We run the purchasing office for a group of public supply depots and will tender for driverless pallet stackers. Drivers for the night shifts can't be found, and the racking and floors stay as they are.

1. We need an autonomous forklift truck that fetches, carries and stacks pallets without an operator. We will take 200 a year.
2. It handles Euro pallets to EN 13698-1 (1,200 x 800 x 144 mm), entered from the 800 mm side. Each opening is 227.5 mm wide and 100 mm high. Pallets on the floor stand 75 mm apart.
3. Payload is 1,400 kg, centred 600 mm from the fork heels and up to 600 mm above the forks. The fork tops must reach 2,924 mm, with a full loaded lift in 30 s.
4. With forks down it is at most 2,100 mm long and 1,050 mm wide, and passes doors 2,600 mm high. It turns within a radius of 1,650 mm. Empty, with its battery, it weighs at most 1,150 kg.
5. It travels at 1.3 m/s or more.
6. Halls are dry, at 5 to 35 °C. Floors fall by up to 2% in any direction, also where loads are raised, and have joints stepped by up to 5 mm.
7. Floors may not be cut or marked. Fittings on walls and racks are allowed.
8. People walk in the same aisles. EN ISO 3691-4 applies in both directions of travel, and a stop button must be in reach from either side.
9. The supply is 24 V. It works 7 hours between charges at a mean draw of 600 W. Our docks give 24 V at 100 A and meet the truck low on its left side, 232 mm above the floor.
10. Our own fitters service it with hand tools. Wheels, chains and bearings must be ordinary trade items.
11. The maker will be a normal industrial truck builder, with machining, sheet metal, welding, painting and assembly, and the usual outside suppliers of castings, forgings, mouldings, gears, hydraulics and electrics.

---

**1. What the pallet leaves free**
Forks 180 wide, centred 190 either side of the middle, leave 27.5 mm on the inside of each opening and 20 mm on the outside. Their lowered tops are at 88 mm, under the 100 mm limit. Two cases govern:
- Payload of 13.7 kN, 600 mm from the heels.
- Forks up on a 2% cross fall. Truck and load weigh 23.5 kN, with their centre at about 2.6 m: 23.5 x 2,600 x 0.02 = 1.2 kN m of roll.

**2. Legs under the forks**
A counterbalanced truck has its front axle at least 150 mm behind the heels. Even with all its mass 800 mm behind that axle, it needs 1,400 x 750 / 800 = 1,310 kg just to balance, over the 1,150 limit. Legs outside the pallet must fit a 75 mm gap, too narrow for a 70 mm wheel with clearance. So the legs lie under the forks and enter the floor pallet's openings when the forks work above it.

The drive wheel stands 1,120 mm from the bogie pins, and the load's centre lies 121 mm inside the pins. The legs take 89% of the payload, 12.2 kN, and I estimate 2.8 kN of the truck: 7.5 kN each. The roll adds 1.2 / 0.38 = 3.2 kN to one leg, so I design for 10.7 kN.

**3. Stiffness within 88 mm**
- Each leg is a solid S355 bar, 114.3 x 57.15. At 898 mm from pin to mast tie the stress is 10,700 x 898 / 62,200 = 154 MPa and the leg gives 7 mm. A tube of the same outside and 8 mm wall gives half as much again, and the raised load leans with it.
- A single 85 mm wheel bears 7.4 kN, too little. Two on a rocking bogie take 5.4 kN each. It rocks 6 degrees, which is 11 mm over its 105 mm wheelbase.
- Each fork is a channel of 7.94 plate with two ribs inside. At the heel, 6.87 kN x 600 mm gives about 110 MPa. The top meets the 50.8 carriage plate over its whole width, because the notches for the legs end under it.

**4. A mast that fits the door**
A single-stage mast would stand over 2,924 mm. Two stages bring the mast's top plate to 2,150. The load's moment about the chains, 13.7 kN x 670 mm = 9.2 kN m, goes through two rollers a side: 10.7 kN each on the carriage, 430 apart, and 9.7 kN on the inner mast, 475 apart, all rated 23. The outer uprights see 4.6 kN m / 75,500 mm³ = 61 MPa.

**5. One cylinder, two chains**
No driver looks through the mast, so one cylinder stands in its middle and the chains double its 1,442 stroke.
- Thrust: twice 1,580 kg plus the inner mast's 143 kg is 32.4 kN. A 56 mm bore gives 39.4 kN at 160 bar.
- Speed: 9 l/min would move the rod at 61 mm/s. With 5% leakage I count on 58, and 116 at the forks.
- Each chain pulls 7.75 kN and breaks at 49, a factor of 6.3.
- Each pulley loads the shaft with 15.5 kN. The outer of its two bearings takes 8.7 kN, against 11.2 static.
- The pack's seat valve holds the load, a burst valve guards the hose, and a pressure switch stops lowering when the chains go slack.

**6. One wheel drives and steers**
Two driven wheels with a fixed axle at this end would slide sideways in every turn, since the load wheels are fixed too. One wheel that steers 90 degrees either way lets the truck pivot between its bogies.
- Drive: with 2% rolling resistance and a 2% fall, 2,400 kg needs 940 N x 0.115 m = 108 N m. The 1.5 kW motor and 24:1 gearbox give 105 rated and 300 peak, so a full load up the fall runs 3% over the rating.
- Steering: scrub at 8.5 kN is about 0.6 x 8,500 x 0.0265 = 135 N m. The servo and a 5:1 gear pair give 200 rated.
- A slewing bearing under a 25.4 mm deck carries the unit. The deck's bearing seat and servo bore are milled in one set-up to fix the gears' centre distance.

**7. Castors that don't lift the drive wheel**
Rigid castors would take the drive wheel's grip on a stepped joint. Each is sprung at 1,000 N (20.2 mm x 49.5 N/mm) and meets a stop after 6 mm, where it bears the leaning truck. Four shims above each come out as the drive tread wears.

**8. Finding the way and stopping**
Floors can't be marked, so a laser on a post looks over the lowered load, with its window about 2,300 mm up. Two safety scanners look through a 51 mm slot between guard plates. The brake gives 16 x 24 / 0.115 = 3.3 kN, or 1.4 m/s². From 0.3 m/s that is 32 mm, plus 30 mm in 0.1 s of reaction; down a 2% fall it is 68 mm in all. The bumper slides 60 mm and its soft edge stands 16 mm before it. The scanners don't see past the forks, so the truck keeps to 0.3 m/s forks first or with forks raised.

**9. Power and moving cables**
A 25.6 V, 200 Ah lithium iron phosphate pack holds 5.1 kWh; a shift takes 4.2. The drive unit's cables cross its motor in a free bow, slack at both locks. The fork tip sensors' leads run over the chain pulleys to sprung tensioners, then through steel conduits in the forks.

**How it is made, at 200 a year**
- Plate parts: plasma- or laser-cut and mostly welded, with few bends and no dedicated tools. The carriage plate is flame-cut.
- Uprights: sawn from rolled mast channel. Inner ones get drilled seats for welded roller studs.
- Pins, shafts, pulleys, guides: turned, with running seats ground on the shafts.
- Hood and console: 3 mm ABS, vacuum-formed, which needs draft and generous corners. Steel sleeves take the screws' load.
- Bought: cylinder, power pack, gearbox, motors, slewing bearing, wheels, castors, chains, battery, controllers and sensors.

**Order of assembly**
1. Weld and paint the load frame, inner mast, carriage and chassis. At the fork heels, weld top and bends through from both sides before conduits and ribs close them in.
2. Slide on the roller bearings and screw them down, pin in the bogies, bolt the chassis to the mast and stand the cylinder in it.
3. Lower in the inner mast with its carriage. Add chain bracket and chains.
4. Fit castors, motor controllers and power pack, then the drive unit from below and the steering servo.
5. Fit battery, safety controller, scanners, bumper and harness, then covers, control box and laser.

For new load wheels, a fitter raises and props the forks, jacks the truck, takes off a circlip and draws the pin by hand; once the bogie is out of the leg, the axles slide out. The battery needs the covers, the console's carrier and the safety controller's plate off, and two people for its 48 kg.

**Check against the brief**
The model that follows doesn't have the wider castors, their thinner shims, the ballast, the scanners on the forks' side and the chain bracket's pull-out dowels that are called for below. They hold up its release.
- Pallet: met on size. Holding the 20 mm side clearance is to be tested.
- 1,400 kg to 2,924 mm: the unloaded forks reach 88 + 2 x 1,442 = 2,972. A stroke of 1,418 would end at 2,924 exactly, and any droop under load would fall short. I estimate 36 mm of droop at the tips: 18 from the uprights, 7 from the legs, 5 from the forks, 3 from the rollers' play and 3 from chains and treads. That leaves 12, to be tested. The raised inner mast's rollers end at 640 + 1,442 + 44 = 2,126, under outer uprights of 2,128, so the mast must grow if the tips droop by over 48. The heel welds are the critical joint, so their outer toes are ground and crack-tested.
- Lift time: about 25 s, to be tested.
- Length 1,883 of 2,100, width 932 of 1,050, height 2,350 over the laser for doors of 2,600: met. The wider chassis may use the rest of the width, up to 1,050.
- Turning radius: about 1,470 from midway between the bogies to the bumper's front corner, within 1,650: met.
- Mass: about 1,000 kg estimated, to be weighed. That leaves about 150 for ballast, the wider chassis and the added scanners. With all of it, a full load up the fall takes 115 N m, 10% over the drive's rating, and the stop from 0.3 m/s down the fall takes 70 mm of the bumper's 76, so both are to be tested at that mass.
- Speed: 1.5 m/s at 3,000 rpm against 1.3, met on the level; with a full load up the 2% fall, to be tested.
- 5 mm joints: the travel is there at the bogies, 11 mm, and at the castors while the drive tread is new, 6 mm. Missed as it wears: just before a shim comes out, 6 - 2.28 = 3.7 mm is left, so the shims must be thinner than 1 mm, and more of them. Crossing the joints loaded is to be tested.
- 2% fall with load raised: missed. I estimate tipping at about 5%, counting the give of legs, treads and castors. The narrow track is the price of legs under the forks. A 5 mm joint under one bogie adds 5 / 380 = 1.3% to the fall, which leaves too little for people beside a raised load. The castors must stand wider apart, which widens chassis and bumper, and ballast must sit low at the drive end, within the limits for width and mass. How wide and how heavy has to be worked out, and a tilt-table test must prove the margin.
- Temperature: to be tested.
- Uncut floors: met.
- EN ISO 3691-4: missed forks first, where only low speed protects people, which is the weakest point. The rest is to be assessed. Full braking also needs a floor friction of about 0.5 nose first, and more forks first, when weight shifts off the drive wheel. Safety scanners must watch the forks' side too, with fields set by measured stopping distances: one on each side of the mast, which may cost width, and one high on it that looks down over a lowered load, which hides from the other two whoever stands beyond it. Their places have to be worked out, and whether the high one finds someone who crouches there is to be tested.
- Stop buttons: met on both sides. The left one has its box on the side's outer face, where 366 + 87 = 453 mm from the middle stays inside the bumper's 466, as it must when both grow wider for the castors. Facing the forks, it would leave 110 mm to the load, and a moving load can catch a hand in that gap.
- 7 hours: met with a new battery, at 82% of its charge. Once it has aged to 80% of its capacity it lasts 6.8 hours and is due for replacement.
- Dock: met on place and current, 100 A contacts at 232 mm. The voltage is open: the battery's eight cells need about 28 V for a full charge, so the buyer must say what the 24 V docks give while charging. If it is less, the truck needs a step-up charger.
- Trade wear parts: met. Hand tools: met for all but the mast rollers, which are missed until the chain bracket's dowels can be drawn. The pressed bushes of bogies and castors and the pressed bearings of pulleys need a puller or press, so bogie plates, castor guides and pulleys come as exchange parts with these already fitted. Pressed mast rollers would need a puller too, so they slide onto their studs and two M5 screws hold each; a fitter reaches them once inner mast and carriage are hoisted out. The chain bracket must come off first, and its two plain dowels don't let it: they end flush with the box tie, and the cylinder keeps the bracket from moving back. Dowels of the same size with a pull-out thread must replace them, which a screw and a sleeve draw out to the front.

design.py (build123d, millimetres) builds the pieces and their assembly, and ends with product, the parts list, where each made piece names the folder of its shop programs. Its other words: bodies: what moves as one, the first standing still; joins: how the copies of a body hold; joints: a tree, each at 0 in the pose drawn; stops: copies that meet at the end of a range; couples: gears, screws, belts and cables; rolls: how it runs on the floor; springs: their two ends; cables: drawn only; order: each copy with the way it comes from, and how far; show: about six seconds of the product at work; along: threaded on before the wire is fixed; carries: the load of its use; yearly: how many are made in a year; spec: the ratings, loads, sizes and flows of such a product; drives: what moves each axis; tools: tool points with their payload; unit: two parts of one bought reducer or screw; tolerances: datums, sizes and fits that matter, by piece. Part 1 of 5:

FILE: design.py
"""Laser-navigated fork-over pallet stacker, 1,400 kg to 2,924 mm. x across, y along the forks, z up; y = 0 is the bulkhead's inner face."""

import functools
import math

from build123d import *


# Plate and sheet from stock
T2, T3, T6, T8, T10, T13, T19, T25, T32, T51 = 2.28, 3.04, 6.35, 7.94, 9.53, 12.7, 19.05, 25.4, 31.75, 50.8

# Metric threads: coarse pitch and clearance hole
PITCH = {3: 0.5, 4: 0.7, 5: 0.8, 6: 1, 8: 1.25, 10: 1.5, 12: 1.75, 16: 2}
SENSOR_PITCH, GLAND_PITCH = 1, 1.5
CLEAR = {3: 3.4, 4: 4.5, 5: 5.5, 6: 6.6, 8: 9, 10: 11, 12: 13.5, 16: 17.5}
CLINCH = {3: 4.2, 5: 6.4, 6: 8.7}  # holes for self-clinching nuts

LEAD_IN, SLIP = 0.8, 0.04  # SLIP comes off a pin that goes in by hand
SINK = 2.24  # head of ISO 10642, in diameters

UP, DOWN, FRONT, BACK, LEFT, RIGHT = (0, 0, 1), (0, 0, -1), (0, -1, 0), (0, 1, 0), (-1, 0, 0), (1, 0, 0)
SIDES = (-1, 1)
BASE = (Align.CENTER, Align.CENTER, Align.MIN)


def sin(angle):
    return math.sin(math.radians(angle))


def cos(angle):
    return math.cos(math.radians(angle))


def tan(angle):
    return math.tan(math.radians(angle))


def pairs(*spots):
    """Each spot and its mirror image across x = 0."""
    return [(s * x, y) for x, y in spots for s in SIDES]


def corners(x, y):
    return pairs((x, -y), (x, y))


def circle_of(diameter, count, first=0):
    return [(diameter / 2 * cos(first + k * 360 / count), diameter / 2 * sin(first + k * 360 / count)) for k in range(count)]


def symmetric(*right):
    """An outline from its right half."""
    return [*right, *((-x, y) for x, y in reversed(right))]


# Forks and carriage: fork faces for the Euro pallet, EN 13698-1
FORK_L, FORK_W, FORK_H, FORK_TOP, FORK_X = 1150, 180, 60, 88, 190
FORK_BEND_R, FORK_TAPER, FORK_TIP_W, FORK_TIP_R = 15, 200, 84, 20
NOSE_H, NOSE_LEG, NOSE_BEND_R = 36, 50, 12
FORK_WINDOW, FORK_EYE_D, FORK_EYE_BACK = (80, 170), 40, 95
RIB_L, RIB_H, RIB_LIFT = 525, 34.925, 2  # flat bars inside the fork's flanges
FORK_ROOT_GAP = 1.6  # at the heel of the top and its bends, which are welded through to the carriage plate
CONDUIT_D, CONDUIT_WALL, CONDUIT_L, CONDUIT_HOLE = 7.938, 0.9, 900, 7  # for the tip sensor's lead
CONDUIT_GAP = 10  # room for the heel's inner bead
CARRIAGE_Y, CARRIAGE_HALF, CARRIAGE_TOP = 158.5, 310, 660
CARRIAGE_WINDOW, CARRIAGE_WINDOW_Z, LEG_NOTCH = (300, 230), 470, (122, FORK_TOP - T8)  # the notches end under the forks' tops
CHEEK_FRONT, CHEEK_Z, CARRIAGE_ROLLERS = 55, (115, 655), (170, 600)
LUG_X, LUG_FRONT, LUG_Z = (53, 106), 118, 280  # chain lugs
HEEL_SENSOR, TIP_SENSOR_DROP, SENSOR_D = (-140, 116), 18, 18  # the heel sensor faces the pallet's deck, on the floor and lifted
SENSOR_THREAD, SENSOR_L = 55, 65
HEEL = CARRIAGE_Y + T51
FORK_FOOT = FORK_TOP - FORK_H
CONDUIT_Z = FORK_FOOT + RIB_LIFT + RIB_H + CONDUIT_D / 2  # it lies on the inner rib, in the fork's bend
CONDUIT_X = FORK_X - FORK_W / 2 + T8 + FORK_BEND_R - math.sqrt((FORK_BEND_R - CONDUIT_D / 2) ** 2 - (CONDUIT_Z - FORK_TOP + T8 + FORK_BEND_R) ** 2)

# Legs and bogies
LEG_W, LEG_H, LEG_Z = 114.3, 57.15, 19  # solid bar: the legs' stiffness keeps the raised load from leaning
LEG_BEVEL = 12  # under the leg's root, for a groove weld to the lower tie
BOGIE_Y, BOGIE_SPAN, BOGIE_HALF, BOGIE_H, BOGIE_ROCK, BOGIE_PLAY = 930, 105, 75, 34, 6, 0.8
TAIL_ROOT, TAIL_REACH, TAIL_H, TAIL_GAP, LEG_SLOT_DEPTH = 95, 112, 12, 5, 16  # a bogie's tails rock in a slot across the leg's end
LEG_CHEEK_Y, LEG_CHEEK_FOOT = (750, 1000), 18  # they shut both axles in
ROLL_D, ROLL_W, AXLE_D, SPACER_D = 85, 70, 20, 28
PIN_D, PIN_GROOVE, PIN_SLOT, PIN_END = 16, 15.2, 1.1, 3  # groove for DIN 471 16 x 1
BUSH_D, BUSH_L, BUSH_GRIP = 18, 12, 0.05
LEG_END = BOGIE_Y - TAIL_ROOT - TAIL_GAP
LEG_SLOT_H = TAIL_H + (2 * TAIL_REACH - TAIL_H) * sin(BOGIE_ROCK)
LEG_LIP = (ROLL_D - LEG_SLOT_H) / 2 - LEG_Z  # under the slot
LEG_TOP = LEG_Z + LEG_H
AXLE_L = LEG_W - 2 * BOGIE_PLAY
SPACER_L = (AXLE_L - 2 * T13 - ROLL_W) / 2
PIN_GRIP = LEG_W + 2 * T13 + 2
PIN_L = PIN_GRIP + 2 * (PIN_SLOT + PIN_END)

# Mast
MAST_TOP, STROKE = 2150, 1442
RAIL_D, RAIL_FLANGE, RAIL_WALL, RAIL_GAP = 120.65, 41.275, 15.875, 3
MAST_FRONT = T13 + T19
MAST_Y, MAST_BACK = MAST_FRONT + RAIL_D / 2, MAST_FRONT + RAIL_D
INNER_Y = MAST_Y + RAIL_GAP  # the inner mast stands back, clear of the outer one's ties
OUTER_X = FORK_X + LEG_W / 2 + RAIL_FLANGE
INNER_X = OUTER_X - RAIL_FLANGE - RAIL_GAP
CHEEK_X = INNER_X - RAIL_FLANGE - RAIL_GAP
INNER_Z = (112, MAST_TOP - T19)
OUTER_Z = (LEG_Z, INNER_Z[1] - RAIL_GAP)
INNER_ROLLERS, ROLLER_D, ROLLER_W, ROLLER_REACH, STUD_D, STUD_BEVEL, STUD_JOURNAL = (165, 640), 88.4, 24, 28.1, 45, 5, (42, 22)
ROLLER_SCREWS, ROLLER_THREAD = pairs((15.5, 0)), 10  # they hold a roller on its stud, either side of the thrust roller
LOWER_TIE_Z, WAIST_TIE_Z, BOX_TIE_Z = (LEG_Z, 320), (760, 880), (1660, 1800)
INNER_TIE_Y, INNER_TIE_H, INNER_TIE_NOTCH = 36.5, 105, (50, 45)
TOP_FRONT, TOP_TIE_H, TOP_LUG_H = -15, 66, 140
MAST_BOLTS, WAIST_SCREWS = pairs((70, 50), (70, 280), (200, 280)), pairs((60, 820), (180, 820))
PORT_Z, PORT_HOLE = 135, 44

# Cylinder, cross head and chains
RAM_Y, BARREL_D, BORE_D, ROD_D, BARREL_TOP, FOOT_SPIGOT = 93, 70, 56, 40, 1760, 24
BARREL_FLOOR, PISTON_L = 55, 50
RAM_Z = LEG_TOP + T25
CHAIN_X, CHAIN_R, LEAD_X = 68, 46, 94
CHAIN_H, CHAIN_W, CHAIN_PITCH, CHAIN_PLATE, CHAIN_LACING, CHAIN_PIN = 15, 20, 15.875, 2.44, 4.9, 5.94  # leaf chain BL534, ISO 4347: 3 and 4 plates
PULLEY_Z, PULLEY_D, PULLEY_IN, PULLEY_W, PULLEY_LIP, PULLEY_GROOVE_W, LEAD_GROOVE = 2040, 106, 48, 54, 3, 22, 8
KEEPER_X, KEEPER_SIZE, KEEPER_GAP = 66, (116, 62), 3  # keeps a slack chain and the lead in their grooves
BEARING_BORE, BEARING_D, BEARING_W, BEARING_SEAT, LIP_D = 30, 62, 16, 61.97, 55  # 6206, tight in the pulley
BORE_GROOVE, SHAFT_GROOVE, SHAFT_D, SHAFT_END = (65, 2.15), (28.6, 1.6), 36, 4  # DIN 472 62 x 2 and DIN 471 30 x 1.5
HEAD_W, HEAD_DEPTH, HEAD_FOOT, ROD_SOCKET, HEAD_SCREWS = 88.9, 63.5, 1975, 28, corners(28, 16)
BRACKET_Z, BRACKET_HALF, BRACKET_BAR, BRACKET_ARM, BRACKET_R, STRAP_SCREWS = 1715, 175, 34, 48, 8, (-42, 42)
BRACKET_SCREWS, WIRE_X, WIRE_Y, WIRE_SCREWS = (-108, -20, 20, 108), 140, 57, (-18, 18)
BRACKET_DOWELS, DOWEL_D, DOWEL_L, DOWEL_SEAT, DOWEL_DEPTH = (-44, 44), 12, 40, 11.98, 26  # they carry the chains' pull
ANCHOR_D, ANCHOR_HEAD, ANCHOR_SHANK, ANCHOR_RISE = 28, 30, 125, 80  # the rise takes up 3% of chain wear
ANCHOR_SLOT, ANCHOR_PIN, SPLIT_PIN_D = (2.7, 16.5), (6, 22), 1.6  # a comb for the three plates of BL534's inner link
LEAD_D, TENSIONER, TENSIONER_THREAD = 5, (16, 66), 12  # the fork sensors' leads
BEARING_X = PULLEY_IN + PULLEY_LIP

# Chassis
HALF, TOE = 368, 3  # the sides close in towards the nose, which is the hood's draft
SIDE_Y, SIDE_Z = (-145, 35), (45, 1010)
BULKHEAD_HALF, BULKHEAD_Z, HARNESS_X, HARNESS_NOTCH = HALF - T13 - 0.1, (LEG_Z, 1052), 262, (50, 90)
SKIRT_Z, SKIRT_NOSE, SKIRT_BOW, SKIRT_ARC, SKIRT_BEND_R, SKIRT_CORNERS = (190, 400), -366, 990, 15, 16, (-238, 298)
TOE_WALL = ((352, -215), (190, -358))  # behind the scanners' slot
GUARD, GUARD_R, LOWER_GUARD_Z = ((185, -458), (408, -348)), 30, 120
BUMPER, BUMPER_BACK, BUMPER_W, BUMPER_R, BUMPER_TOP = ((198, -508), (450, -385)), -100, 50, 60, 80
EDGE_H, EDGE_PROUD, EDGE_SCREWS = 28, 16, pairs((110, -491), (320, -429), (433, -170))
BUMPER_STROKE, HANGERS, HANGER_D, HANGER_FLANGE, HANGER_TAB = 60, pairs((150, -440), (388, -225)), 12, (22, 4), 30
HANGER_ROLLER, HANGER_PLAY, HOOK_Y, HOOK_Z, HOOK_PIN = (16, 8), 0.5, -340, 102, (8, 30)
BUMPER_SPRING = (18, 1.8, 36, 98)  # diameter, wire, coils and free length
HOOKS = pairs((HANGERS[-1][0], HOOK_Y))
HANGER_L = LOWER_GUARD_Z + T10 - BUMPER_TOP
SPRING_HOOK_Y = HOOK_Y - (HOOK_PIN[0] + BUMPER_SPRING[1]) / 2
BUMPER_SPRING_L = HANGERS[-1][1] + (HANGER_D + BUMPER_SPRING[1]) / 2 - SPRING_HOOK_Y
SCANNER_AT, SCANNER_EARS, SCANNER_HOLE, SCANNER_DROP = (345, -305), 38, 52, 34
DECK_Z, SHELF_Z, SHELF_X, SHELF_DEPTH, SHELF_LIP, SHELF_BEND_R = 328, 630, (-344, 194), 178, 55, 8
HOSE_X, DECK_HOLES, DECK_HOLE_D, DECK_CLAMPS = 135, [*pairs((215, -280)), (-308, -108)], 38, pairs((200, -40), (280, -230))
CHARGE_AT, CHARGE_SIZE, CHARGE_SCREWS, CHARGE_HOLE = (-45, 232), (120, 145, 36), corners(45, 58), (0, 30, 36)
STOP_AT, STOP_SPAN, STOP_SLANT, STOP_PLATE_D, STOP_ROOM = (-54, 875), 62, 54, 84, 56  # the stop button and the battery isolator
STOP_SPOTS = circle_of(STOP_SPAN, 2, STOP_SLANT)
STOP_SCREWS = circle_of(STOP_SPAN + STOP_ROOM + 14, 2, STOP_SLANT) + circle_of(STOP_ROOM + 14, 2, STOP_SLANT + 90)
STOP_BOX_AT, STOP_BOX, STOP_BOX_SCREWS, STOP_BOX_LEAD = (-40, 875), (40, 68, 48), (-42, 42), (0, 23, 10, 3)  # for the left side

# Drive and steering
STEER_Y, WHEEL_D, WHEEL_W, WHEEL_WEB, WHEEL_BOLTS = -190, 230, 75, (-2, 10), circle_of(80, 5, 90)
CASE_Z, CASE_R, CASE_BOSS, LAYSHAFT_X, HELICAL, BEVEL = (236, 270), 116, (180, 6), 60, 4, 6
MODULE, GEAR_TEETH, PINION_TEETH, BACKLASH, GEAR_FACE, GEAR_LAND, GEAR_SPIGOT = 3, 100, 20, 0.15, 24, 2, 4
RING_BORE, RING_RACE, RING_D, RING_H, RING_SEAT = 190, 244, 300, 35, 3
INNER_SCREWS, OUTER_SCREWS = circle_of(212, 8, 22.5), circle_of(278, 6, 30)
STEER_RANGE, STEER_STOP, STOP_PIN_R, DECK_OPENING = 90, 95, 106, (95, 122)
MOTOR_D, MOTOR_L, MOTOR_FLANGE, MOTOR_SCREWS = 140, 219, (176, 12), circle_of(158, 4, 45)
BRAKE_D, BRAKE_L, BRAKE_SCREWS, ENCODER_SCREWS, MOTOR_SHAFT = 128, 48.4, circle_of(112, 3, 90), pairs((36, 0)), 20
PINION_X, PINION_FACE, PINION_BORE, KEY_W, KEYWAY = -MODULE * (GEAR_TEETH + PINION_TEETH) / 2, 28, 20, 6, 12.8  # key DIN 6885 6 x 6
SERVO_NOSE, SERVO_SCREWS = 52, circle_of(94, 4)
RING_Z = CASE_Z[1] + GEAR_FACE + GEAR_LAND
PINION_Z = RING_Z - 1 - PINION_FACE
MOTOR_Z = CASE_Z[1] + CASE_BOSS[1]
DECK_TOP = DECK_Z + T25

# Sprung castors: each slides up a strut to a stop, which bears the truck when it leans
CASTOR_X, CASTOR_Y, CASTOR_D, CASTOR_W, CASTOR_H, CASTOR_TRAIL = 268, -160, 100, 40, 130, 25
CASTOR_PLATE, CASTOR_BOLTS, CASTOR_TRAVEL = (100, 85, 5), corners(40, 30), 6
SHIMS = 4  # one comes out for each of its thicknesses that the drive wheel's tread loses
STEM_D, STEM_THREAD, STEM_BUSH, GUIDE_RELIEF = 40, 42, (44, 40), 42
GUIDE_D, GUIDE_HEAD, GUIDE_RECESS, GUIDE_SCREWS = 57, (88, 30), (54, 26), circle_of(70, 4)
SPRING_D, SPRING_WIRE, SPRING_COILS, SPRING_FREE = 80, 10, 6, 160
CASTOR_FOOT_Z = CASTOR_H + SHIMS * T2
STEM_Z = CASTOR_FOOT_Z + T19
STEM_L, GUIDE_L, SPRING_L = (DECK_Z - STEM_Z - less for less in (GUIDE_RECESS[1], CASTOR_TRAVEL, GUIDE_HEAD[1]))
GUIDE_SEAT = STEM_BUSH[1] + 1
STRUT_SCREWS = [(s * CASTOR_X + x, CASTOR_Y + y) for s in SIDES for x, y in GUIDE_SCREWS]

# Hood and console
WALL, HOOD_FOOT, LIP_TOP, HOOD_TOP, TOP_FALL, SHOULDER, CORNER_R = 3, 385, 428, 1058, 3, 40, 44
HOOD_ROWS = [(460, -386, 1000), (585, -378, 1100), (710, -356, 1400), (835, -320, 1800), (960, -272, 2400), (1085, -216, 3000)]  # z, nose, radius of the bow
HOOD_LIP = (-373, 1000, -238)  # nose, radius of the bow, end of the flat side
FACET_Y, FACET_ANGLE, FACET_LEAN = -250, 32, 8
HOOD_EDGE, EAR_Z, EAR_R, HOOD_SCREWS = -115, (930, 967), 15, ((-60, 996), (-131, 690), (-131, 430))
SCOOP_Y, SCOOP_Z, SCOOP_LEAN, SCOOP_R, SCOOP_ARC, SCOOP_HALF, SCOOP_TAPER, SCOOP_FLANK = -278, 900, 25, 700, 4, 134, 5, 30
OPENING, OPENING_Z, OPENING_R = ((205, -215), (252, -165)), 940, 12  # under the console
CONSOLE_EDGE, CONSOLE_BACK, CONSOLE_FOOT, CONSOLE_GAP = ((212, -316), (266, -214), (295, -172)), 12, 922, 1
TRAY_AT, TRAY_FLOOR, TRAY_Z, TRAY_RIM_R, TRAY_SCREW_X = (135, -92), (150, 62), 1037, 12, 100
PANEL_UP, PANEL_SIZE, PANEL_SCREWS, BUTTON_X, BUTTON_HOLE, BUTTON_ROOM = 102, (250, 92), corners(112, 33), (-70, 0, 70), 22.3, 46
LAMP_Z, LAMP_IN, LAMP_SIZE, LAMP_SCREWS = 778, 38, (34, 205, 10), (-70, 70)
HOOD_SLEEVE, CONSOLE_SLEEVE, LAMP_SLEEVE, SLEEVE_PLAY = 11, 8, 5, 2  # steel sleeves take the screws' load off the plastic, which can grow round them
CARRIER_HALF, CARRIER_DROP, CARRIER_SCREWS = 135, 42, pairs((90, 1006))

# Control box and scanner post
BOX_HALF, BOX_FRONT, BOX_BEVEL, BOX_BACK, BOX_TOP, BOX_SILL, BOX_WING, BOX_FLOOR = 300, -137, 42, 0, 1866, 1588, 1540, 1567
KNOBS, DISPLAY_Z, DISPLAY_SIZE, DISPLAY_CUT, DISPLAY_SCREWS = ((-16, 1627), (-16, 1712)), 1710, (140, 88), (118, 74), corners(65, 39)
BOX_SCREWS, BOX_WINDOW, LID_SCREWS = pairs((270, 1680), (270, 1780)), (244, 76, 1712), pairs((225, -22), (225, -100))
LEAD_HOLE_Z, GLAND_D, LEAD_BORE, GROMMETS, GROMMET_D = 1690, {-1: 12, 1: 20}, 9, ((HARNESS_X, -22), (HARNESS_X, -54)), 20
POST_Y, POST_D, POST_WALL, POST_TOP = -85, 44.45, 3.175, 2196
STAY_Z, STAY_W, STAY_NOTCH, STAY_GAP, STAY_SCREWS = 2080, 84, 48, 2, (-33, 33)
LASER_Y, LASER_PLATE, LASER_SCREWS, LASER_LIFT = -118, (140, 140), ((-42, 30), (42, 30), (0, -44)), 10

# Electrics: centre x and z, width, height and depth of each module
BATTERY_X, BATTERY_SIZE, BATTERY_EARS, BATTERY_HANDLES = -70, (540, 350, 160), (-300, 170), (-130, 130)
PACK_X, PACK_Z, PACK_BLOCK, PACK_SCREWS = 276, 598, (130, 58, 108), (-41, 41)
POWER_PLATE, SAFETY_PLATE = (-115, 492, 450, 256), (-70, 750, 350, 200)
POWER_PLATE_SCREWS, SAFETY_PLATE_SCREWS = corners(215, 118), ((-140, -84), (0, -84), (140, -84))
TRACTION_DRIVER, PUMP_DRIVER, STEERING_DRIVER = (-250, 462, 140, 180, 70), (-105, 462, 130, 160, 60), (10, 462, 80, 150, 32)
MAIN_FUSE, CONTACTOR, STEERING_FUSE = (25, 590, 130, 40, 32), (-110, 586, 100, 56, 58), (-225, 590, 80, 30, 26)
SAFETY_UNIT, CONVERTER = (-130, 770, 220, 130, 64), (45, 770, 90, 130, 38)
COMPUTER, SWITCH = (-185, 1730, 130, 200, 55), (0, 1822, 130, 44, 62)
BOARD_AT, BOARD_SIZE, BOARD_HOLES, BOARD_T, STANDOFF_D, STANDOFF_L = (185, 1730), (110, 80), corners(50, 35), 1.6, 4.2, 12
BOARD_PLUGS = {"hub": (-30, 33), "computer": (-8, 33), "supply": (28, 33), "left fork": (-32, -33), "right fork": (-14, -33), "height": (3, -33),
               "speaker": (19, -33), "lamps": (35, -33)}
SPEAKER_AT, SPEAKER_SCREWS, AERIAL_AT = (60, -62), corners(27, 27), (-120, -85)
BATTERY_Z = SHELF_Z + T6
BATTERY_SCREW_Z = BATTERY_Z + BATTERY_SIZE[1] + 16
FOOT_T = 4  # mounting flange of the electric modules
LOOP_Z, LOOP_PITCH, PHASE_D, CLAMP_AT, CLAMP_SIZE, CLAMP_SCREWS = 608, 11, 9, (-140, -125), (14, 76, 30), (-32, 32)  # the steering loop's fixed end
TRUNKING_X, TRUNKING_Z, TRUNKING_SIZE = OUTER_X - RAIL_FLANGE / 2, (1060, 1450), (40, 16)


def at(x, y, z, way=UP):
    """A place whose z axis points along way; its y axis is upright wherever it can be."""
    across = RIGHT if way in (UP, DOWN) else Vector(UP).cross(Vector(way))
    return Plane((x, y, z), x_dir=across, z_dir=way).location


def on_side(side, y, z, out=0):
    """A place on the outer face of a side plate."""
    return at(side * (HALF + y * tan(TOE)), y, z, (side * cos(TOE), -sin(TOE), 0)) * Pos(0, 0, out)


def on_panel(up, out=0):
    """A place on the console's sloping face, so far up the slope."""
    return at(0, SCOOP_Y, SCOOP_Z, (0, -cos(SCOOP_LEAN), sin(SCOOP_LEAN))) * Pos(0, up, CONSOLE_GAP + WALL + out)


def on_facet(side):
    """The lamp's place on a slanted corner of the hood."""
    y = FACET_Y + (LAMP_Z - HOOD_ROWS[0][0]) * tan(FACET_LEAN)
    across, rise = Vector(-side * sin(FACET_ANGLE), -cos(FACET_ANGLE), 0), Vector(side * tan(FACET_LEAN) * tan(TOE), tan(FACET_LEAN), 1)
    centre = Vector(side * (HALF + WALL + y * tan(TOE)), y, LAMP_Z) + across * LAMP_IN
    normal = rise.cross(across).normalized() * side
    along = (rise + across * 0.06).normalized()
    return Plane(centre, x_dir=along.cross(normal), z_dir=normal).location


def module_screws(module):
    """The mounting holes of an electric module, about its centre: two in a narrow one, else four."""
    w, h = module[2] / 2 - 7, module[3] / 2 - 7
    return pairs((w, 0)) if module[3] < 60 else [(0, -h), (0, h)] if module[2] < 60 else corners(w, h)


def holes(diameter, spots):
    """Round holes in the sketch that is open."""
    with Locations(*spots):
        Circle(diameter / 2, mode=Mode.SUBTRACT)


def round_off(sketch, radius, *spots):
    """Fillets the corners of the sketch that lie at these spots."""
    fillet([v for v in sketch.vertices() if any(math.dist((v.X, v.Y), p) < 0.5 for p in spots)], radius)


def blind_threads(d, depth, places):
    """Blind tapped holes in the part that is open, each against its place's z axis; drilled three pitches deeper."""
    core, deep = round(d - PITCH[d] + 0.01, 1) / 2, depth + 3 * PITCH[d]
    with Locations(*places):
        add(turned((0, 0), (d / 2, 0), (d / 2, -depth), (core, -depth), (core, -deep), (0, -deep - core / tan(59))), mode=Mode.SUBTRACT)


def turned(*profile):
    """The solid of a profile (radius, z) about z."""
    with BuildPart() as part:
        with BuildSketch(Plane.XZ):
            Polygon(*profile, align=None)
        revolve(axis=Axis.Z)
    return part.part


def lead_ins(diameter, *places):
    """Chamfers the mouths of bores in the part that is open, each against its place's z axis."""
    r = diameter / 2
    with Locations(*places):
        add(turned((r - 1, 0), (r + LEAD_IN, 0), (r - 1, -1 - LEAD_IN)), mode=Mode.SUBTRACT)


def both_faces(thickness, *spots):
    return [at(x, y, z, way) for x, y in spots for z, way in ((thickness, UP), (0, DOWN))]


def centre_holes(*places):
    """For the tailstock, in the part that is open."""
    with Locations(*places):
        add(turned((0, 0), (3 * tan(30), 0), (0, -3)), mode=Mode.SUBTRACT)


def strip(points, thickness, radius):
    """The section of a bent strip: its outer face runs anticlockwise through the points."""
    with BuildSketch() as section:
        with BuildLine():
            Polyline(*points)
            offset(amount=thickness, side=Side.LEFT, kind=Kind.INTERSECTION)
        make_face()
        fillet([section.vertices().sort_by_distance(p)[1] for p in points[1:-1]], radius)
        round_off(section, radius + thickness, *points[1:-1])
    return section.sketch


def gear_outline(teeth):
    """Involute teeth of 20 degrees, one centred on +x."""
    pitch = MODULE * teeth / 2
    base, root, tip = pitch * cos(20), pitch - 1.25 * MODULE, pitch + MODULE

    def half_tooth(r):
        pressure = math.acos(min(base / r, 1))
        return math.degrees((math.pi * MODULE / 2 - BACKLASH) / (2 * pitch) + tan(20) - math.radians(20) - math.tan(pressure) + pressure)

    radii = [max(base, root) + (tip - max(base, root)) * (k / 5) ** 1.5 for k in range(6)]
    spot = lambda r, angle: (r * cos(angle), r * sin(angle))
    edges = []
    for k in range(teeth):
        middle, step = k * 360 / teeth, 360 / teeth
        for s in SIDES:
            edges.append(Edge.make_spline([Vector(spot(r, middle + s * half_tooth(r))) for r in radii]))
            if base > root:
                edges.append(Edge.make_line(spot(root, middle + s * half_tooth(base)), spot(base, middle + s * half_tooth(base))))
        edges.append(Edge.make_three_point_arc(*(spot(tip, middle + s * half_tooth(tip)) for s in (-1, 0, 1))))
        edges.append(Edge.make_three_point_arc(spot(root, middle + half_tooth(root)), spot(root, middle + step / 2),
                                               spot(root, middle + step - half_tooth(root))))
    return Face(Wire(edges))


# ---------------------------------------------------------------- load frame: outer mast and legs


def channel(length):
    with BuildPart() as rail:
        with BuildSketch():
            Rectangle(RAIL_D, RAIL_FLANGE, align=(Align.CENTER, Align.MIN))
            with Locations((0, RAIL_WALL)):
                Rectangle(RAIL_D - 2 * RAIL_WALL, RAIL_FLANGE, align=(Align.CENTER, Align.MIN), mode=Mode.SUBTRACT)
        extrude(amount=length)
    return rail.part


def make_outer_upright():
    return channel(OUTER_Z[1] - OUTER_Z[0])


def tie(span, drilled):
    """A cross tie of the outer mast, from its lower edge; drilled lists (diameter, spots), with heights from the floor."""
    with BuildPart() as plate:
        with BuildSketch():
            Rectangle(2 * OUTER_X - 24, span[1] - span[0], align=(Align.CENTER, Align.MIN))
            for diameter, spots in drilled:
                holes(diameter, [(x, z - span[0]) for x, z in spots])
        extrude(amount=T19)
    return plate.part


def make_lower_tie():
    return tie(LOWER_TIE_Z, [(16, MAST_BOLTS), (PORT_HOLE, [(0, PORT_Z)])])


def make_waist_tie():
    return tie(WAIST_TIE_Z, [(12, WAIST_SCREWS)])


def make_box_tie():
    return tie(BOX_TIE_Z, [(8, BOX_SCREWS), (CLEAR[10], [(x, BRACKET_Z + T25 / 2) for x in BRACKET_SCREWS]),
                           (DOWEL_SEAT, [(x, BRACKET_Z + T25 / 2) for x in BRACKET_DOWELS]),
                           *((GLAND_D[s], [(s * LEAD_X, LEAD_HOLE_Z)]) for s in SIDES)])


def make_top_tie():
    with BuildPart() as plate:
        Box(2 * OUTER_X, TOP_TIE_H, T19, align=(Align.CENTER, Align.MAX, Align.MIN))
    return plate.part


def post_stay_blank():
    """A vee for the scanner's post. Origin: the post's axis, on the underside."""
    apex, ears, half = POST_D / 2 / sin(45), STAY_GAP - POST_D / 2, STAY_NOTCH / 2
    with BuildPart() as blank:
        with BuildSketch() as s:
            Polygon((0, apex), *symmetric((half, apex - half), (half, ears), (STAY_W / 2, ears), (STAY_W / 2, TOP_FRONT - POST_Y)), align=None)
            round_off(s, 6, (0, apex))
        extrude(amount=T25, dir=UP)
    return blank.part


def make_post_stay():
    with BuildPart() as stay:
        add(post_stay_blank())
        blind_threads(6, 15, [at(x, STAY_GAP - POST_D / 2, T25 / 2, FRONT) for x in STAY_SCREWS])
    return stay.part


def make_top_lug():
    front, back = TOP_FRONT - 10, MAST_BACK - 10
    with BuildPart() as lug:
        with BuildSketch() as s:
            Polygon((front, 0), (front, -TOP_TIE_H - 20), (MAST_FRONT + 10, -TOP_LUG_H), (back, -TOP_LUG_H), (back, 0), align=None)
            fillet(s.vertices(), 8)
        extrude(amount=T13)
    return lug.part


def make_mast_foot():
    tips, tongue = OUTER_X - RAIL_FLANGE, RAIL_D / 2 - RAIL_WALL - 0.5
    with BuildPart() as foot:
        with BuildSketch():
            Rectangle(2 * tips - 1, RAIL_D)
            Rectangle(2 * (OUTER_X - RAIL_WALL), 2 * tongue)
            holes(FOOT_SPIGOT, [(0, RAM_Y - MAST_Y)])
            with Locations(*pairs((CONDUIT_X, RAIL_D / 2))):  # the forks' sensor leads dip in here
                SlotOverall(66, 26, rotation=90, mode=Mode.SUBTRACT)
        extrude(amount=T25)
    return foot.part


def make_leg():
    with BuildPart() as leg:
        Box(LEG_W, LEG_H, LEG_END - MAST_FRONT, align=BASE)
        chamfer(leg.edges().group_by(Axis.Z)[0].sort_by(Axis.Y)[0], LEG_BEVEL)
        with Locations((0, LEG_LIP - LEG_H / 2, LEG_END - MAST_FRONT)):
            Box(LEG_W, LEG_SLOT_H, LEG_SLOT_DEPTH, align=(Align.CENTER, Align.MIN, Align.MAX), mode=Mode.SUBTRACT)
    return leg.part


def make_leg_cheek():
    back, front = (y - BOGIE_Y for y in LEG_CHEEK_Y)
    low, high = LEG_CHEEK_FOOT - ROLL_D / 2, LEG_TOP - 4 - ROLL_D / 2
    with BuildPart() as cheek:
        with BuildSketch() as s:
            Polygon((back, low + 14), (back + 90, low), (front, low), (front, high), (back, high), align=None)
            round_off(s, 22, (front, low), (front, high))
            holes(PIN_D, [(0, 0)])
        extrude(amount=T13)
        lead_ins(PIN_D, *both_faces(T13, (0, 0)))
    return cheek.part


def make_bogie_plate():
    with BuildPart() as plate:
        with BuildSketch():
            Polygon(*symmetric((BOGIE_HALF, -BOGIE_H / 2), (TAIL_ROOT, -TAIL_H / 2), (TAIL_ROOT, TAIL_H / 2), (BOGIE_HALF, BOGIE_H / 2)), align=None)
            SlotOverall(2 * TAIL_REACH, TAIL_H)  # either tail stops the rocking, so the bogie goes in both ways round
            holes(BUSH_D, [(0, 0)])
            holes(AXLE_D, pairs((BOGIE_SPAN / 2, 0)))
        extrude(amount=T13)
        lead_ins(BUSH_D, *both_faces(T13, (0, 0)))
        lead_ins(AXLE_D, *both_faces(T13, *pairs((BOGIE_SPAN / 2, 0))))
    return plate.part


def make_axle():
    with BuildPart() as axle:
        Cylinder((AXLE_D - SLIP) / 2, AXLE_L)
        chamfer(axle.edges().filter_by(GeomType.CIRCLE), 1)
    return axle.part


def make_wheel_spacer():
    with BuildPart() as spacer:
        Cylinder(SPACER_D / 2, SPACER_L, align=BASE)
        Hole(AXLE_D / 2 + 0.25)
    return spacer.part


def make_pivot_pin():
    with BuildPart() as pin:
        Cylinder((PIN_D - SLIP) / 2, PIN_L)
        chamfer(pin.edges().filter_by(GeomType.CIRCLE), 0.8)
        with Locations(*[(0, 0, s * (PIN_GRIP + PIN_SLOT) / 2) for s in SIDES]):
            Cylinder(PIN_D, PIN_SLOT, mode=Mode.SUBTRACT)
            Cylinder(PIN_GROOVE / 2, PIN_SLOT)
        centre_holes(at(0, 0, PIN_L / 2), at(0, 0, -PIN_L / 2, DOWN))
    return pin.part


# ---------------------------------------------------------------- inner mast and lifting gear


def stud_seats(side):
    """On an inner upright's web, in line with the middle of the outer one."""
    return [(side * (MAST_Y - INNER_Y), z - INNER_Z[0]) for z in INNER_ROLLERS]


def inner_upright(side):
    with BuildPart() as rail:
        add(channel(INNER_Z[1] - INNER_Z[0]))
        with BuildSketch(Plane.XZ):
            with Locations(*stud_seats(side)):
                Circle(STUD_D / 2)
        extrude(amount=-RAIL_WALL, mode=Mode.SUBTRACT)
    return rail.part


def make_left_inner_upright():
    return inner_upright(-1)


def make_right_inner_upright():
    return inner_upright(1)


def make_inner_tie():
    with BuildPart() as plate:
        with BuildSketch():
            Rectangle(2 * (INNER_X - RAIL_FLANGE), INNER_TIE_H, align=(Align.CENTER, Align.MIN))
            SlotOverall(2 * INNER_TIE_NOTCH[1], INNER_TIE_NOTCH[0], rotation=90, mode=Mode.SUBTRACT)  # passes the burst valve
        extrude(amount=T13)
    return plate.part


def make_top_plate():
    back = INNER_Y + RAIL_D / 2 + 2
    with BuildPart() as plate:
        with BuildSketch():
            with Locations((0, (TOP_FRONT + back) / 2 - RAM_Y)):
                RectangleRounded(2 * (OUTER_X + T13), back - TOP_FRONT, 12)
            holes(CLEAR[10], HEAD_SCREWS)
            holes(6, [(WIRE_X, WIRE_Y - RAM_Y)])
        extrude(amount=T19)
    return plate.part


def make_chain_keeper():
    """Origin: the pulley's axis."""
    with BuildPart() as keeper:
        with BuildSketch():
            with Locations((0, INNER_Z[1] - PULLEY_Z)):
                Rectangle(*KEEPER_SIZE, align=(Align.CENTER, Align.MAX))
            Circle(CHAIN_R + CHAIN_H / 2 + KEEPER_GAP, mode=Mode.SUBTRACT)
        extrude(amount=T32)
    return keeper.part


def make_cross_head():
    top, foot = INNER_Z[1] - PULLEY_Z, HEAD_FOOT - PULLEY_Z
    with BuildPart() as head:
        with Locations((0, 0, foot)):
            Box(HEAD_W, HEAD_DEPTH, top - foot, align=BASE)
            Cylinder(ROD_D / 2 + 0.05, ROD_SOCKET, align=BASE, mode=Mode.SUBTRACT)
        Cylinder(SHAFT_D / 2, HEAD_W, rotation=(0, 90, 0), mode=Mode.SUBTRACT)
        lead_ins(ROD_D + 0.1, at(0, 0, foot, DOWN))
        lead_ins(SHAFT_D, at(HEAD_W / 2, 0, 0, RIGHT))
        blind_threads(10, 18, [Pos(x, y, top) for x, y in HEAD_SCREWS])
        with BuildSketch(Plane.XZ):  # set screws on the shaft and on the rod
            with Locations((0, 0), (0, foot + ROD_SOCKET / 2)):
                Circle(5)
        extrude(amount=HEAD_DEPTH, mode=Mode.SUBTRACT)
    return head.part


def make_pulley_shaft():
    groove = BEARING_X + 2 * BEARING_W
    end, r = groove + SHAFT_GROOVE[1] + SHAFT_END, BEARING_BORE / 2
    half = [(SHAFT_D / 2 - 0.02, BEARING_X - 0.5), (SHAFT_D / 2 - 0.52, BEARING_X), (r, BEARING_X), (r, groove), (SHAFT_GROOVE[0] / 2, groove),
            (SHAFT_GROOVE[0] / 2, groove + SHAFT_GROOVE[1]), (r, groove + SHAFT_GROOVE[1]), (r, end - 1), (r - 1, end), (0, end)]
    with BuildPart() as shaft:
        add(turned(*half, *((x, -z) for x, z in reversed(half))))
        centre_holes(at(0, 0, end), at(0, 0, -end, DOWN))
    return shaft.part


def make_chain_pulley():
    seat, chain = PULLEY_LIP + 2 * BEARING_W, CHAIN_X - PULLEY_IN
    with BuildPart() as pulley:
        with BuildSketch(Plane.XZ):
            Polygon((LIP_D / 2, 0), (PULLEY_D / 2 - 1, 0), (PULLEY_D / 2, 1), (PULLEY_D / 2, PULLEY_W - 1), (PULLEY_D / 2 - 1, PULLEY_W),
                    (BEARING_SEAT / 2 + 1, PULLEY_W),
                    (BEARING_SEAT / 2, PULLEY_W - 1), (BEARING_SEAT / 2, PULLEY_LIP), (LIP_D / 2, PULLEY_LIP), align=None)
            with Locations((CHAIN_R - CHAIN_H / 2, chain)):
                Rectangle(PULLEY_D, PULLEY_GROOVE_W, align=(Align.MIN, Align.CENTER), mode=Mode.SUBTRACT)
            with Locations((CHAIN_R + 11, LEAD_X - PULLEY_IN)):  # groove for the fork's sensor lead
                SlotCenterToCenter(20, LEAD_GROOVE, mode=Mode.SUBTRACT)
            with Locations((0, seat)):
                Rectangle(BORE_GROOVE[0] / 2, BORE_GROOVE[1], align=(Align.MIN, Align.MIN), mode=Mode.SUBTRACT)
        revolve(axis=Axis.Z)
    return pulley.part


def bracket_outline():
    """The chain bracket in plan, about the cylinder's axis."""
    front = MAST_FRONT - RAM_Y
    with BuildSketch() as s:
        with Locations((0, front)):
            Rectangle(2 * BRACKET_HALF, BRACKET_BAR, align=(Align.CENTER, Align.MIN))
            Rectangle(2 * BRACKET_ARM, BARREL_D / 2 - front, align=(Align.CENTER, Align.MIN))
        round_off(s, BRACKET_R, *pairs((BRACKET_ARM, front + BRACKET_BAR), (BRACKET_HALF, front + BRACKET_BAR)))
        SlotCenterPoint((0, BARREL_D), (0, 0), BARREL_D + 0.5, mode=Mode.SUBTRACT)  # cradles the cylinder
    return s.sketch


def make_chain_bracket():
    with BuildPart() as bracket:
        with BuildSketch():
            add(bracket_outline())
            holes(CLEAR[16], pairs((CHAIN_X, -CHAIN_R)))
            holes(LEAD_BORE, pairs((LEAD_X, -CHAIN_R)))
            holes(CLEAR[6], [(WIRE_X + x, -CHAIN_R) for x in WIRE_SCREWS])
        extrude(amount=T25)
        blind_threads(10, 18, [at(x, MAST_FRONT - RAM_Y, T25 / 2, FRONT) for x in BRACKET_SCREWS])
        blind_threads(6, 15, [at(x, BARREL_D / 2, T25 / 2, BACK) for x in STRAP_SCREWS])
        with Locations(*[at(x, MAST_FRONT - RAM_Y, T25 / 2, BACK) for x in BRACKET_DOWELS]):
            r = DOWEL_SEAT / 2
            add(turned((0, 0), (r, 0), (r, DOWEL_DEPTH), (0, DOWEL_DEPTH + r / tan(59))), mode=Mode.SUBTRACT)
    return bracket.part


def strap(length, screws, thickness):
    with BuildPart() as bar:
        with BuildSketch():
            RectangleRounded(length, T25, 3)
            holes(CLEAR[6], [(x, 0) for x in screws])
        extrude(amount=thickness)
    return bar.part


def make_cylinder_strap():
    return strap(2 * BRACKET_ARM + 2, STRAP_SCREWS, T3)


def make_post_strap():
    return strap(STAY_W, STAY_SCREWS, T6)


def make_chain_anchor():
    r = ANCHOR_D / 2
    with BuildPart() as anchor:
        add(turned((0, -ANCHOR_SHANK), (6.5, -ANCHOR_SHANK), (8, 1.5 - ANCHOR_SHANK), (8, 0), (r, 0), (r, ANCHOR_HEAD - 1), (r - 1, ANCHOR_HEAD),
                   (0, ANCHOR_HEAD)))
        with Locations(*[(k * CHAIN_LACING, 0, ANCHOR_HEAD) for k in (-1, 0, 1)]):
            Box(ANCHOR_SLOT[0], ANCHOR_D, 2 * ANCHOR_SLOT[1], mode=Mode.SUBTRACT)
        with Locations((0, 0, ANCHOR_PIN[1])):
            Cylinder(ANCHOR_PIN[0] / 2, ANCHOR_D + 2, rotation=(0, 90, 0), mode=Mode.SUBTRACT)
        centre_holes(at(0, 0, -ANCHOR_SHANK, DOWN))
    return anchor.part


def coil(outside, wire, length):
    return make_ring(outside, outside - 2 * wire, length)


def make_lead_tensioner():
    """From the chain lug's underside. A sprung collet inside it grips the lead and keeps it taut as the chain wears."""
    r, length = TENSIONER[0] / 2, TENSIONER[1]
    with BuildPart() as tensioner:
        add(turned((0, -12), (TENSIONER_THREAD / 2, -12), (TENSIONER_THREAD / 2, 0), (r, 0), (r, length - 2), (r - 2, length), (0, length)))
        with BuildSketch():
            RegularPolygon(r + 0.5, 6, major_radius=False)
        extrude(amount=6)
        Hole(LEAD_D / 2 + 0.5)
    return tensioner.part


# ---------------------------------------------------------------- carriage and forks


def make_carriage_plate():
    with BuildPart() as plate:
        with BuildSketch(Plane.XY.shift_origin((0, -FORK_FOOT, 0))) as s:
            Polygon(*symmetric((CARRIAGE_HALF, FORK_FOOT), (CARRIAGE_HALF, LUG_Z), (CHEEK_X + 20, CARRIAGE_TOP)), align=None)
            round_off(s, 20, *pairs((CHEEK_X + 20, CARRIAGE_TOP), (CARRIAGE_HALF, LUG_Z)))
            with Locations(*pairs((FORK_X, 0))):
                RectangleRounded(LEG_NOTCH[0], 2 * LEG_NOTCH[1], 6, mode=Mode.SUBTRACT)
            with Locations((0, CARRIAGE_WINDOW_Z)):
                RectangleRounded(*CARRIAGE_WINDOW, 30, mode=Mode.SUBTRACT)
            holes(SENSOR_D, [HEEL_SENSOR])
            holes(CONDUIT_HOLE, pairs((CONDUIT_X, CONDUIT_Z)))
        extrude(amount=T51)
    return plate.part


def make_carriage_cheek():
    middle = sum(CHEEK_Z) / 2
    with BuildPart() as cheek:
        with BuildSketch() as s:
            with Locations((CHEEK_FRONT - INNER_Y, 0)):
                Rectangle(CARRIAGE_Y - CHEEK_FRONT, CHEEK_Z[1] - CHEEK_Z[0], align=(Align.MIN, Align.CENTER))
            fillet(s.vertices().group_by(Axis.X)[0], 25)
            holes(STUD_D, [(0, z - middle) for z in CARRIAGE_ROLLERS])
        extrude(amount=T19)
        lead_ins(STUD_D, *[at(0, z - middle, T19) for z in CARRIAGE_ROLLERS])
    return cheek.part


def make_chain_lug():
    with BuildPart() as lug:
        with BuildSketch() as s:
            with Locations((LUG_X[0] - CHAIN_X, CARRIAGE_Y - RAM_Y - CHAIN_R)):
                Rectangle(LUG_X[1] - LUG_X[0], CARRIAGE_Y - LUG_FRONT, align=(Align.MIN, Align.MAX))
            fillet(s.vertices().group_by(Axis.Y)[0], 8)
            holes(CLEAR[16], [(0, 0)])
            holes(TENSIONER_THREAD, [(LEAD_X - CHAIN_X, 0)])
        extrude(amount=T19)
    return lug.part


def make_fork():
    """Origin: the middle of the heel, on the top face."""
    flanged, half = FORK_L - FORK_TAPER, FORK_W / 2
    with BuildPart() as fork:
        with BuildSketch(Plane.XZ):
            add(strip([(half, -FORK_H), (half, 0), (-half, 0), (-half, -FORK_H)], T8, FORK_BEND_R))
        extrude(amount=-flanged)
        with BuildSketch() as tip:  # the slot behind it relieves the bends
            flat = half - FORK_BEND_R - T8
            Polygon(*symmetric((flat, flanged), (flat, flanged + T8), (half - (half - FORK_TIP_W / 2) * T8 / FORK_TAPER, flanged + T8),
                               (FORK_TIP_W / 2, FORK_L)), align=None)
            round_off(tip, FORK_TIP_R, *pairs((FORK_TIP_W / 2, FORK_L)))
        extrude(amount=-T8)
        Box(FORK_W, FORK_ROOT_GAP, FORK_BEND_R + T8, align=(Align.CENTER, Align.MIN, Align.MAX), mode=Mode.SUBTRACT)  # the welder bevels this edge
        with BuildSketch():
            with Locations((0, BOGIE_Y - HEEL)):
                RectangleRounded(*FORK_WINDOW, 12)
            with Locations((0, FORK_L - FORK_EYE_BACK)):
                Circle(FORK_EYE_D / 2)
        extrude(amount=-T8, mode=Mode.SUBTRACT)
    return fork.part


NOSE_TIP, NOSE_ROOT = Vector(FORK_TIP_W / 2 - 2, 0), Vector(FORK_W / 2 - 2, 3.6 - FORK_TAPER)
NOSE_JOINT = NOSE_TIP + (NOSE_ROOT - NOSE_TIP).normalized() * NOSE_LEG


def make_fork_nose():
    """The rim under the fork's tip. Origin: the middle of the tip, on the top edge."""
    with BuildPart() as nose:
        with BuildSketch():
            add(strip(symmetric((NOSE_JOINT.X, NOSE_JOINT.Y), (NOSE_TIP.X, NOSE_TIP.Y)), T6, NOSE_BEND_R))
        extrude(amount=NOSE_H, dir=DOWN)
        with Locations(at(0, 0, -TIP_SENSOR_DROP, BACK)):
            Cylinder(SENSOR_D / 2, 2 * T6, mode=Mode.SUBTRACT)
    return nose.part


def make_fork_flank():
    """Deepens from the nose to the fork's flange."""
    length = (NOSE_ROOT - NOSE_JOINT).length
    with BuildPart() as flank:
        with BuildSketch():
            Polygon((0, 0), (0, -NOSE_H), (length, T8 - FORK_H), (length, 0), align=None)
        extrude(amount=T6)
    return flank.part


def make_fork_rib():
    with BuildPart() as rib:
        Box(T19, RIB_H, RIB_L, align=BASE)
    return rib.part


def make_fork_conduit():
    return make_ring(CONDUIT_D, CONDUIT_D - 2 * CONDUIT_WALL, CONDUIT_L)


# ---------------------------------------------------------------- chassis of the drive end


def make_bulkhead():
    """Heights in the sketch run from the floor."""
    with BuildPart() as plate:
        with BuildSketch() as s:
            Polygon(*symmetric((BULKHEAD_HALF, BULKHEAD_Z[0]), (BULKHEAD_HALF, BULKHEAD_Z[1])), align=None)
            round_off(s, 30, *pairs((BULKHEAD_HALF, BULKHEAD_Z[1])))
            with Locations((HARNESS_X, BULKHEAD_Z[1])):
                RectangleRounded(HARNESS_NOTCH[0], 2 * HARNESS_NOTCH[1], 12, mode=Mode.SUBTRACT)
            holes(PORT_HOLE, [(0, PORT_Z)])
            holes(CLEAR[16], MAST_BOLTS)
            holes(CLEAR[6], CARRIER_SCREWS)
            holes(6, [(POWER_PLATE[0] + x, POWER_PLATE[1] + z) for x, z in POWER_PLATE_SCREWS])
            holes(8, [(x, BATTERY_SCREW_Z) for x in BATTERY_EARS])
            holes(10, [(PACK_X + x, PACK_Z) for x in PACK_SCREWS])
        extrude(amount=T13)
        with Locations(*[(x, z, T13) for x, z in WAIST_SCREWS]):
            CounterSinkHole(CLEAR[12] / 2, SINK * 12 / 2, counter_sink_angle=90)
    return plate.part


def side_plate(side, drilled):
    """Heights in the sketch run from the floor; drilled lists (diameter, centre as y and z, spots about it)."""
    along = lambda y: side * y / cos(TOE)
    with BuildPart() as plate:
        with BuildSketch() as s:
            with Locations((along(sum(SIDE_Y) / 2), sum(SIDE_Z) / 2)):
                Rectangle((SIDE_Y[1] - SIDE_Y[0]) / cos(TOE), SIDE_Z[1] - SIDE_Z[0])
            round_off(s, 15, *[(along(SIDE_Y[1]), z) for z in SIDE_Z])
            holes(8, [(along(y), z) for y, z in HOOD_SCREWS])
            for diameter, (y, z), spots in drilled:
                holes(diameter, [(along(y) + u, z + v) for u, v in spots])
        extrude(amount=T13)
    return plate.part


def make_left_side_plate():
    return side_plate(-1, [(6, CHARGE_AT, CHARGE_SCREWS), (CHARGE_HOLE[2], CHARGE_AT, [CHARGE_HOLE[:2]]),
                           (4, STOP_BOX_AT, [(0, z) for z in STOP_BOX_SCREWS]), (STOP_BOX_LEAD[2] + 6, STOP_BOX_AT, [STOP_BOX_LEAD[:2]])])


def make_right_side_plate():
    with BuildPart() as plate:
        add(side_plate(1, [(5, STOP_AT, STOP_SCREWS)]))
        with BuildSketch():
            with Locations((STOP_AT[0] / cos(TOE), STOP_AT[1])):
                SlotCenterToCenter(STOP_SPAN, STOP_ROOM, rotation=STOP_SLANT)
        extrude(amount=T13, mode=Mode.SUBTRACT)
    return plate.part

def make_deck():
    """Origin: the steering axis, on the underside."""
    side = lambda y: (BULKHEAD_HALF + y * tan(TOE), y - STEER_Y)
    bow, centre = SKIRT_BOW - T10, SKIRT_NOSE + SKIRT_BOW - STEER_Y
    end = (SKIRT_CORNERS[1] - 10, centre - math.sqrt(bow ** 2 - (SKIRT_CORNERS[1] - 10) ** 2))
    stop = STEER_STOP + math.degrees(math.asin(9 / STOP_PIN_R))
    with BuildPart() as deck:
        with BuildSketch():
            with BuildLine():
                Polyline(*symmetric(end, side(SKIRT_CORNERS[0] + 6), side(0)))
                ThreePointArc((-end[0], end[1]), (0, centre - bow), end)
            make_face()
            with Locations((HOSE_X, -STEER_Y)):
                SlotOverall(90, DECK_HOLE_D, rotation=90, mode=Mode.SUBTRACT)
            holes(DECK_HOLE_D, [(x, y - STEER_Y) for x, y in DECK_HOLES])
            holes(CLEAR[6], [(x, y - STEER_Y) for x, y in DECK_CLAMPS])  # hold it on the mill, then take cable ties
            with BuildSketch(mode=Mode.SUBTRACT):  # the ends of the wider sector stop the steering
                Polygon((0, 0), *[(200 * sin(a), 200 * cos(a)) for a in (stop, 45, -45, -stop)], align=None)
                Circle(DECK_OPENING[1], mode=Mode.INTERSECT)
                Circle(DECK_OPENING[0])
            holes(CLEAR[10], OUTER_SCREWS)
            holes(SERVO_NOSE, [(PINION_X, 0)])
        extrude(amount=T25)
        Cylinder(RING_D / 2, RING_SEAT, align=BASE, mode=Mode.SUBTRACT)
        lead_ins(RING_D, at(0, 0, 0, DOWN))
        with Locations(*[(x, y - STEER_Y, T25) for x, y in STRUT_SCREWS]):
            CounterSinkHole(CLEAR[10] / 2, SINK * 10 / 2, counter_sink_angle=90)
        blind_threads(6, 12, [Pos(PINION_X + x, y, T25) for x, y in SERVO_SCREWS])
    return deck.part


SKIRT_ARC_END = (SKIRT_BOW * sin(SKIRT_ARC), SKIRT_NOSE + SKIRT_BOW * (1 - cos(SKIRT_ARC)))


def make_skirt():
    side, arc_end = lambda y: (HALF - 1 + y * tan(TOE), y), SKIRT_ARC_END
    corner = (SKIRT_CORNERS[1], arc_end[1] + (SKIRT_CORNERS[1] - arc_end[0]) * tan(SKIRT_ARC))
    with BuildPart() as skirt:
        with BuildSketch():
            add(strip([arc_end, corner, side(SKIRT_CORNERS[0]), side(SIDE_Y[0])], T10, SKIRT_BEND_R))
            mirror(about=Plane.YZ)
            with BuildLine():
                ThreePointArc((-arc_end[0], arc_end[1]), (0, SKIRT_NOSE), arc_end)
                offset(amount=T10, side=Side.LEFT)
            make_face()
        extrude(amount=SKIRT_Z[1] - SKIRT_Z[0], dir=UP)
    return skirt.part


TOE_PATH = symmetric((-HALF - SIDE_Y[0] * tan(TOE), SIDE_Y[0]), (-HALF - TOE_WALL[0][1] * tan(TOE), TOE_WALL[0][1]), (-TOE_WALL[1][0], TOE_WALL[1][1]))
TOE_LEAD = (275, 90)  # x and z of the holes for the scanners' leads
TOE_HOLE = (TOE_LEAD[0], TOE_PATH[3][1] + (TOE_PATH[4][1] - TOE_PATH[3][1]) * (TOE_LEAD[0] - TOE_PATH[3][0]) / (TOE_PATH[4][0] - TOE_PATH[3][0]))
TOE_NORMAL = (Vector(TOE_PATH[4]) - Vector(TOE_PATH[3])).cross(Vector(UP)).normalized()
TOE_HOLES = [at(s * TOE_HOLE[0], TOE_HOLE[1], TOE_LEAD[1], (s * TOE_NORMAL.X, TOE_NORMAL.Y, 0)) for s in SIDES]


def make_toe_wall():
    with BuildPart() as wall:
        with BuildSketch():
            add(strip(TOE_PATH, T10, SKIRT_BEND_R))
        extrude(amount=SKIRT_Z[0] - T10 - SIDE_Z[0], dir=UP)
        with Locations(*[Pos(0, 0, -SIDE_Z[0]) * hole for hole in TOE_HOLES]):
            Cylinder(GROMMET_D / 2, 3 * T10, mode=Mode.SUBTRACT)
    return wall.part


def guard(inset, drilled=()):
    """A guard plate round the toe wall, whose outer face it overlaps by inset."""
    back = SIDE_Y[0] - 1
    with BuildPart() as plate:
        with BuildSketch() as s:
            Polygon(*symmetric(*GUARD, (GUARD[1][0], back)), align=None)
            round_off(s, GUARD_R, *pairs(*GUARD))
            round_off(s, 12, *pairs((GUARD[1][0], back)))
            with BuildSketch(mode=Mode.SUBTRACT) as room:
                Polygon((-HALF, 0), *TOE_PATH[1:-1], (HALF, 0), align=None)
                round_off(room, SKIRT_BEND_R + T10, *TOE_PATH[1:-1])
                if inset:
                    offset(amount=-inset)
            for diameter, spots in drilled:
                holes(diameter, spots)
        extrude(amount=T10)
    return plate.part


def make_upper_guard():
    return guard(T10 + 2)
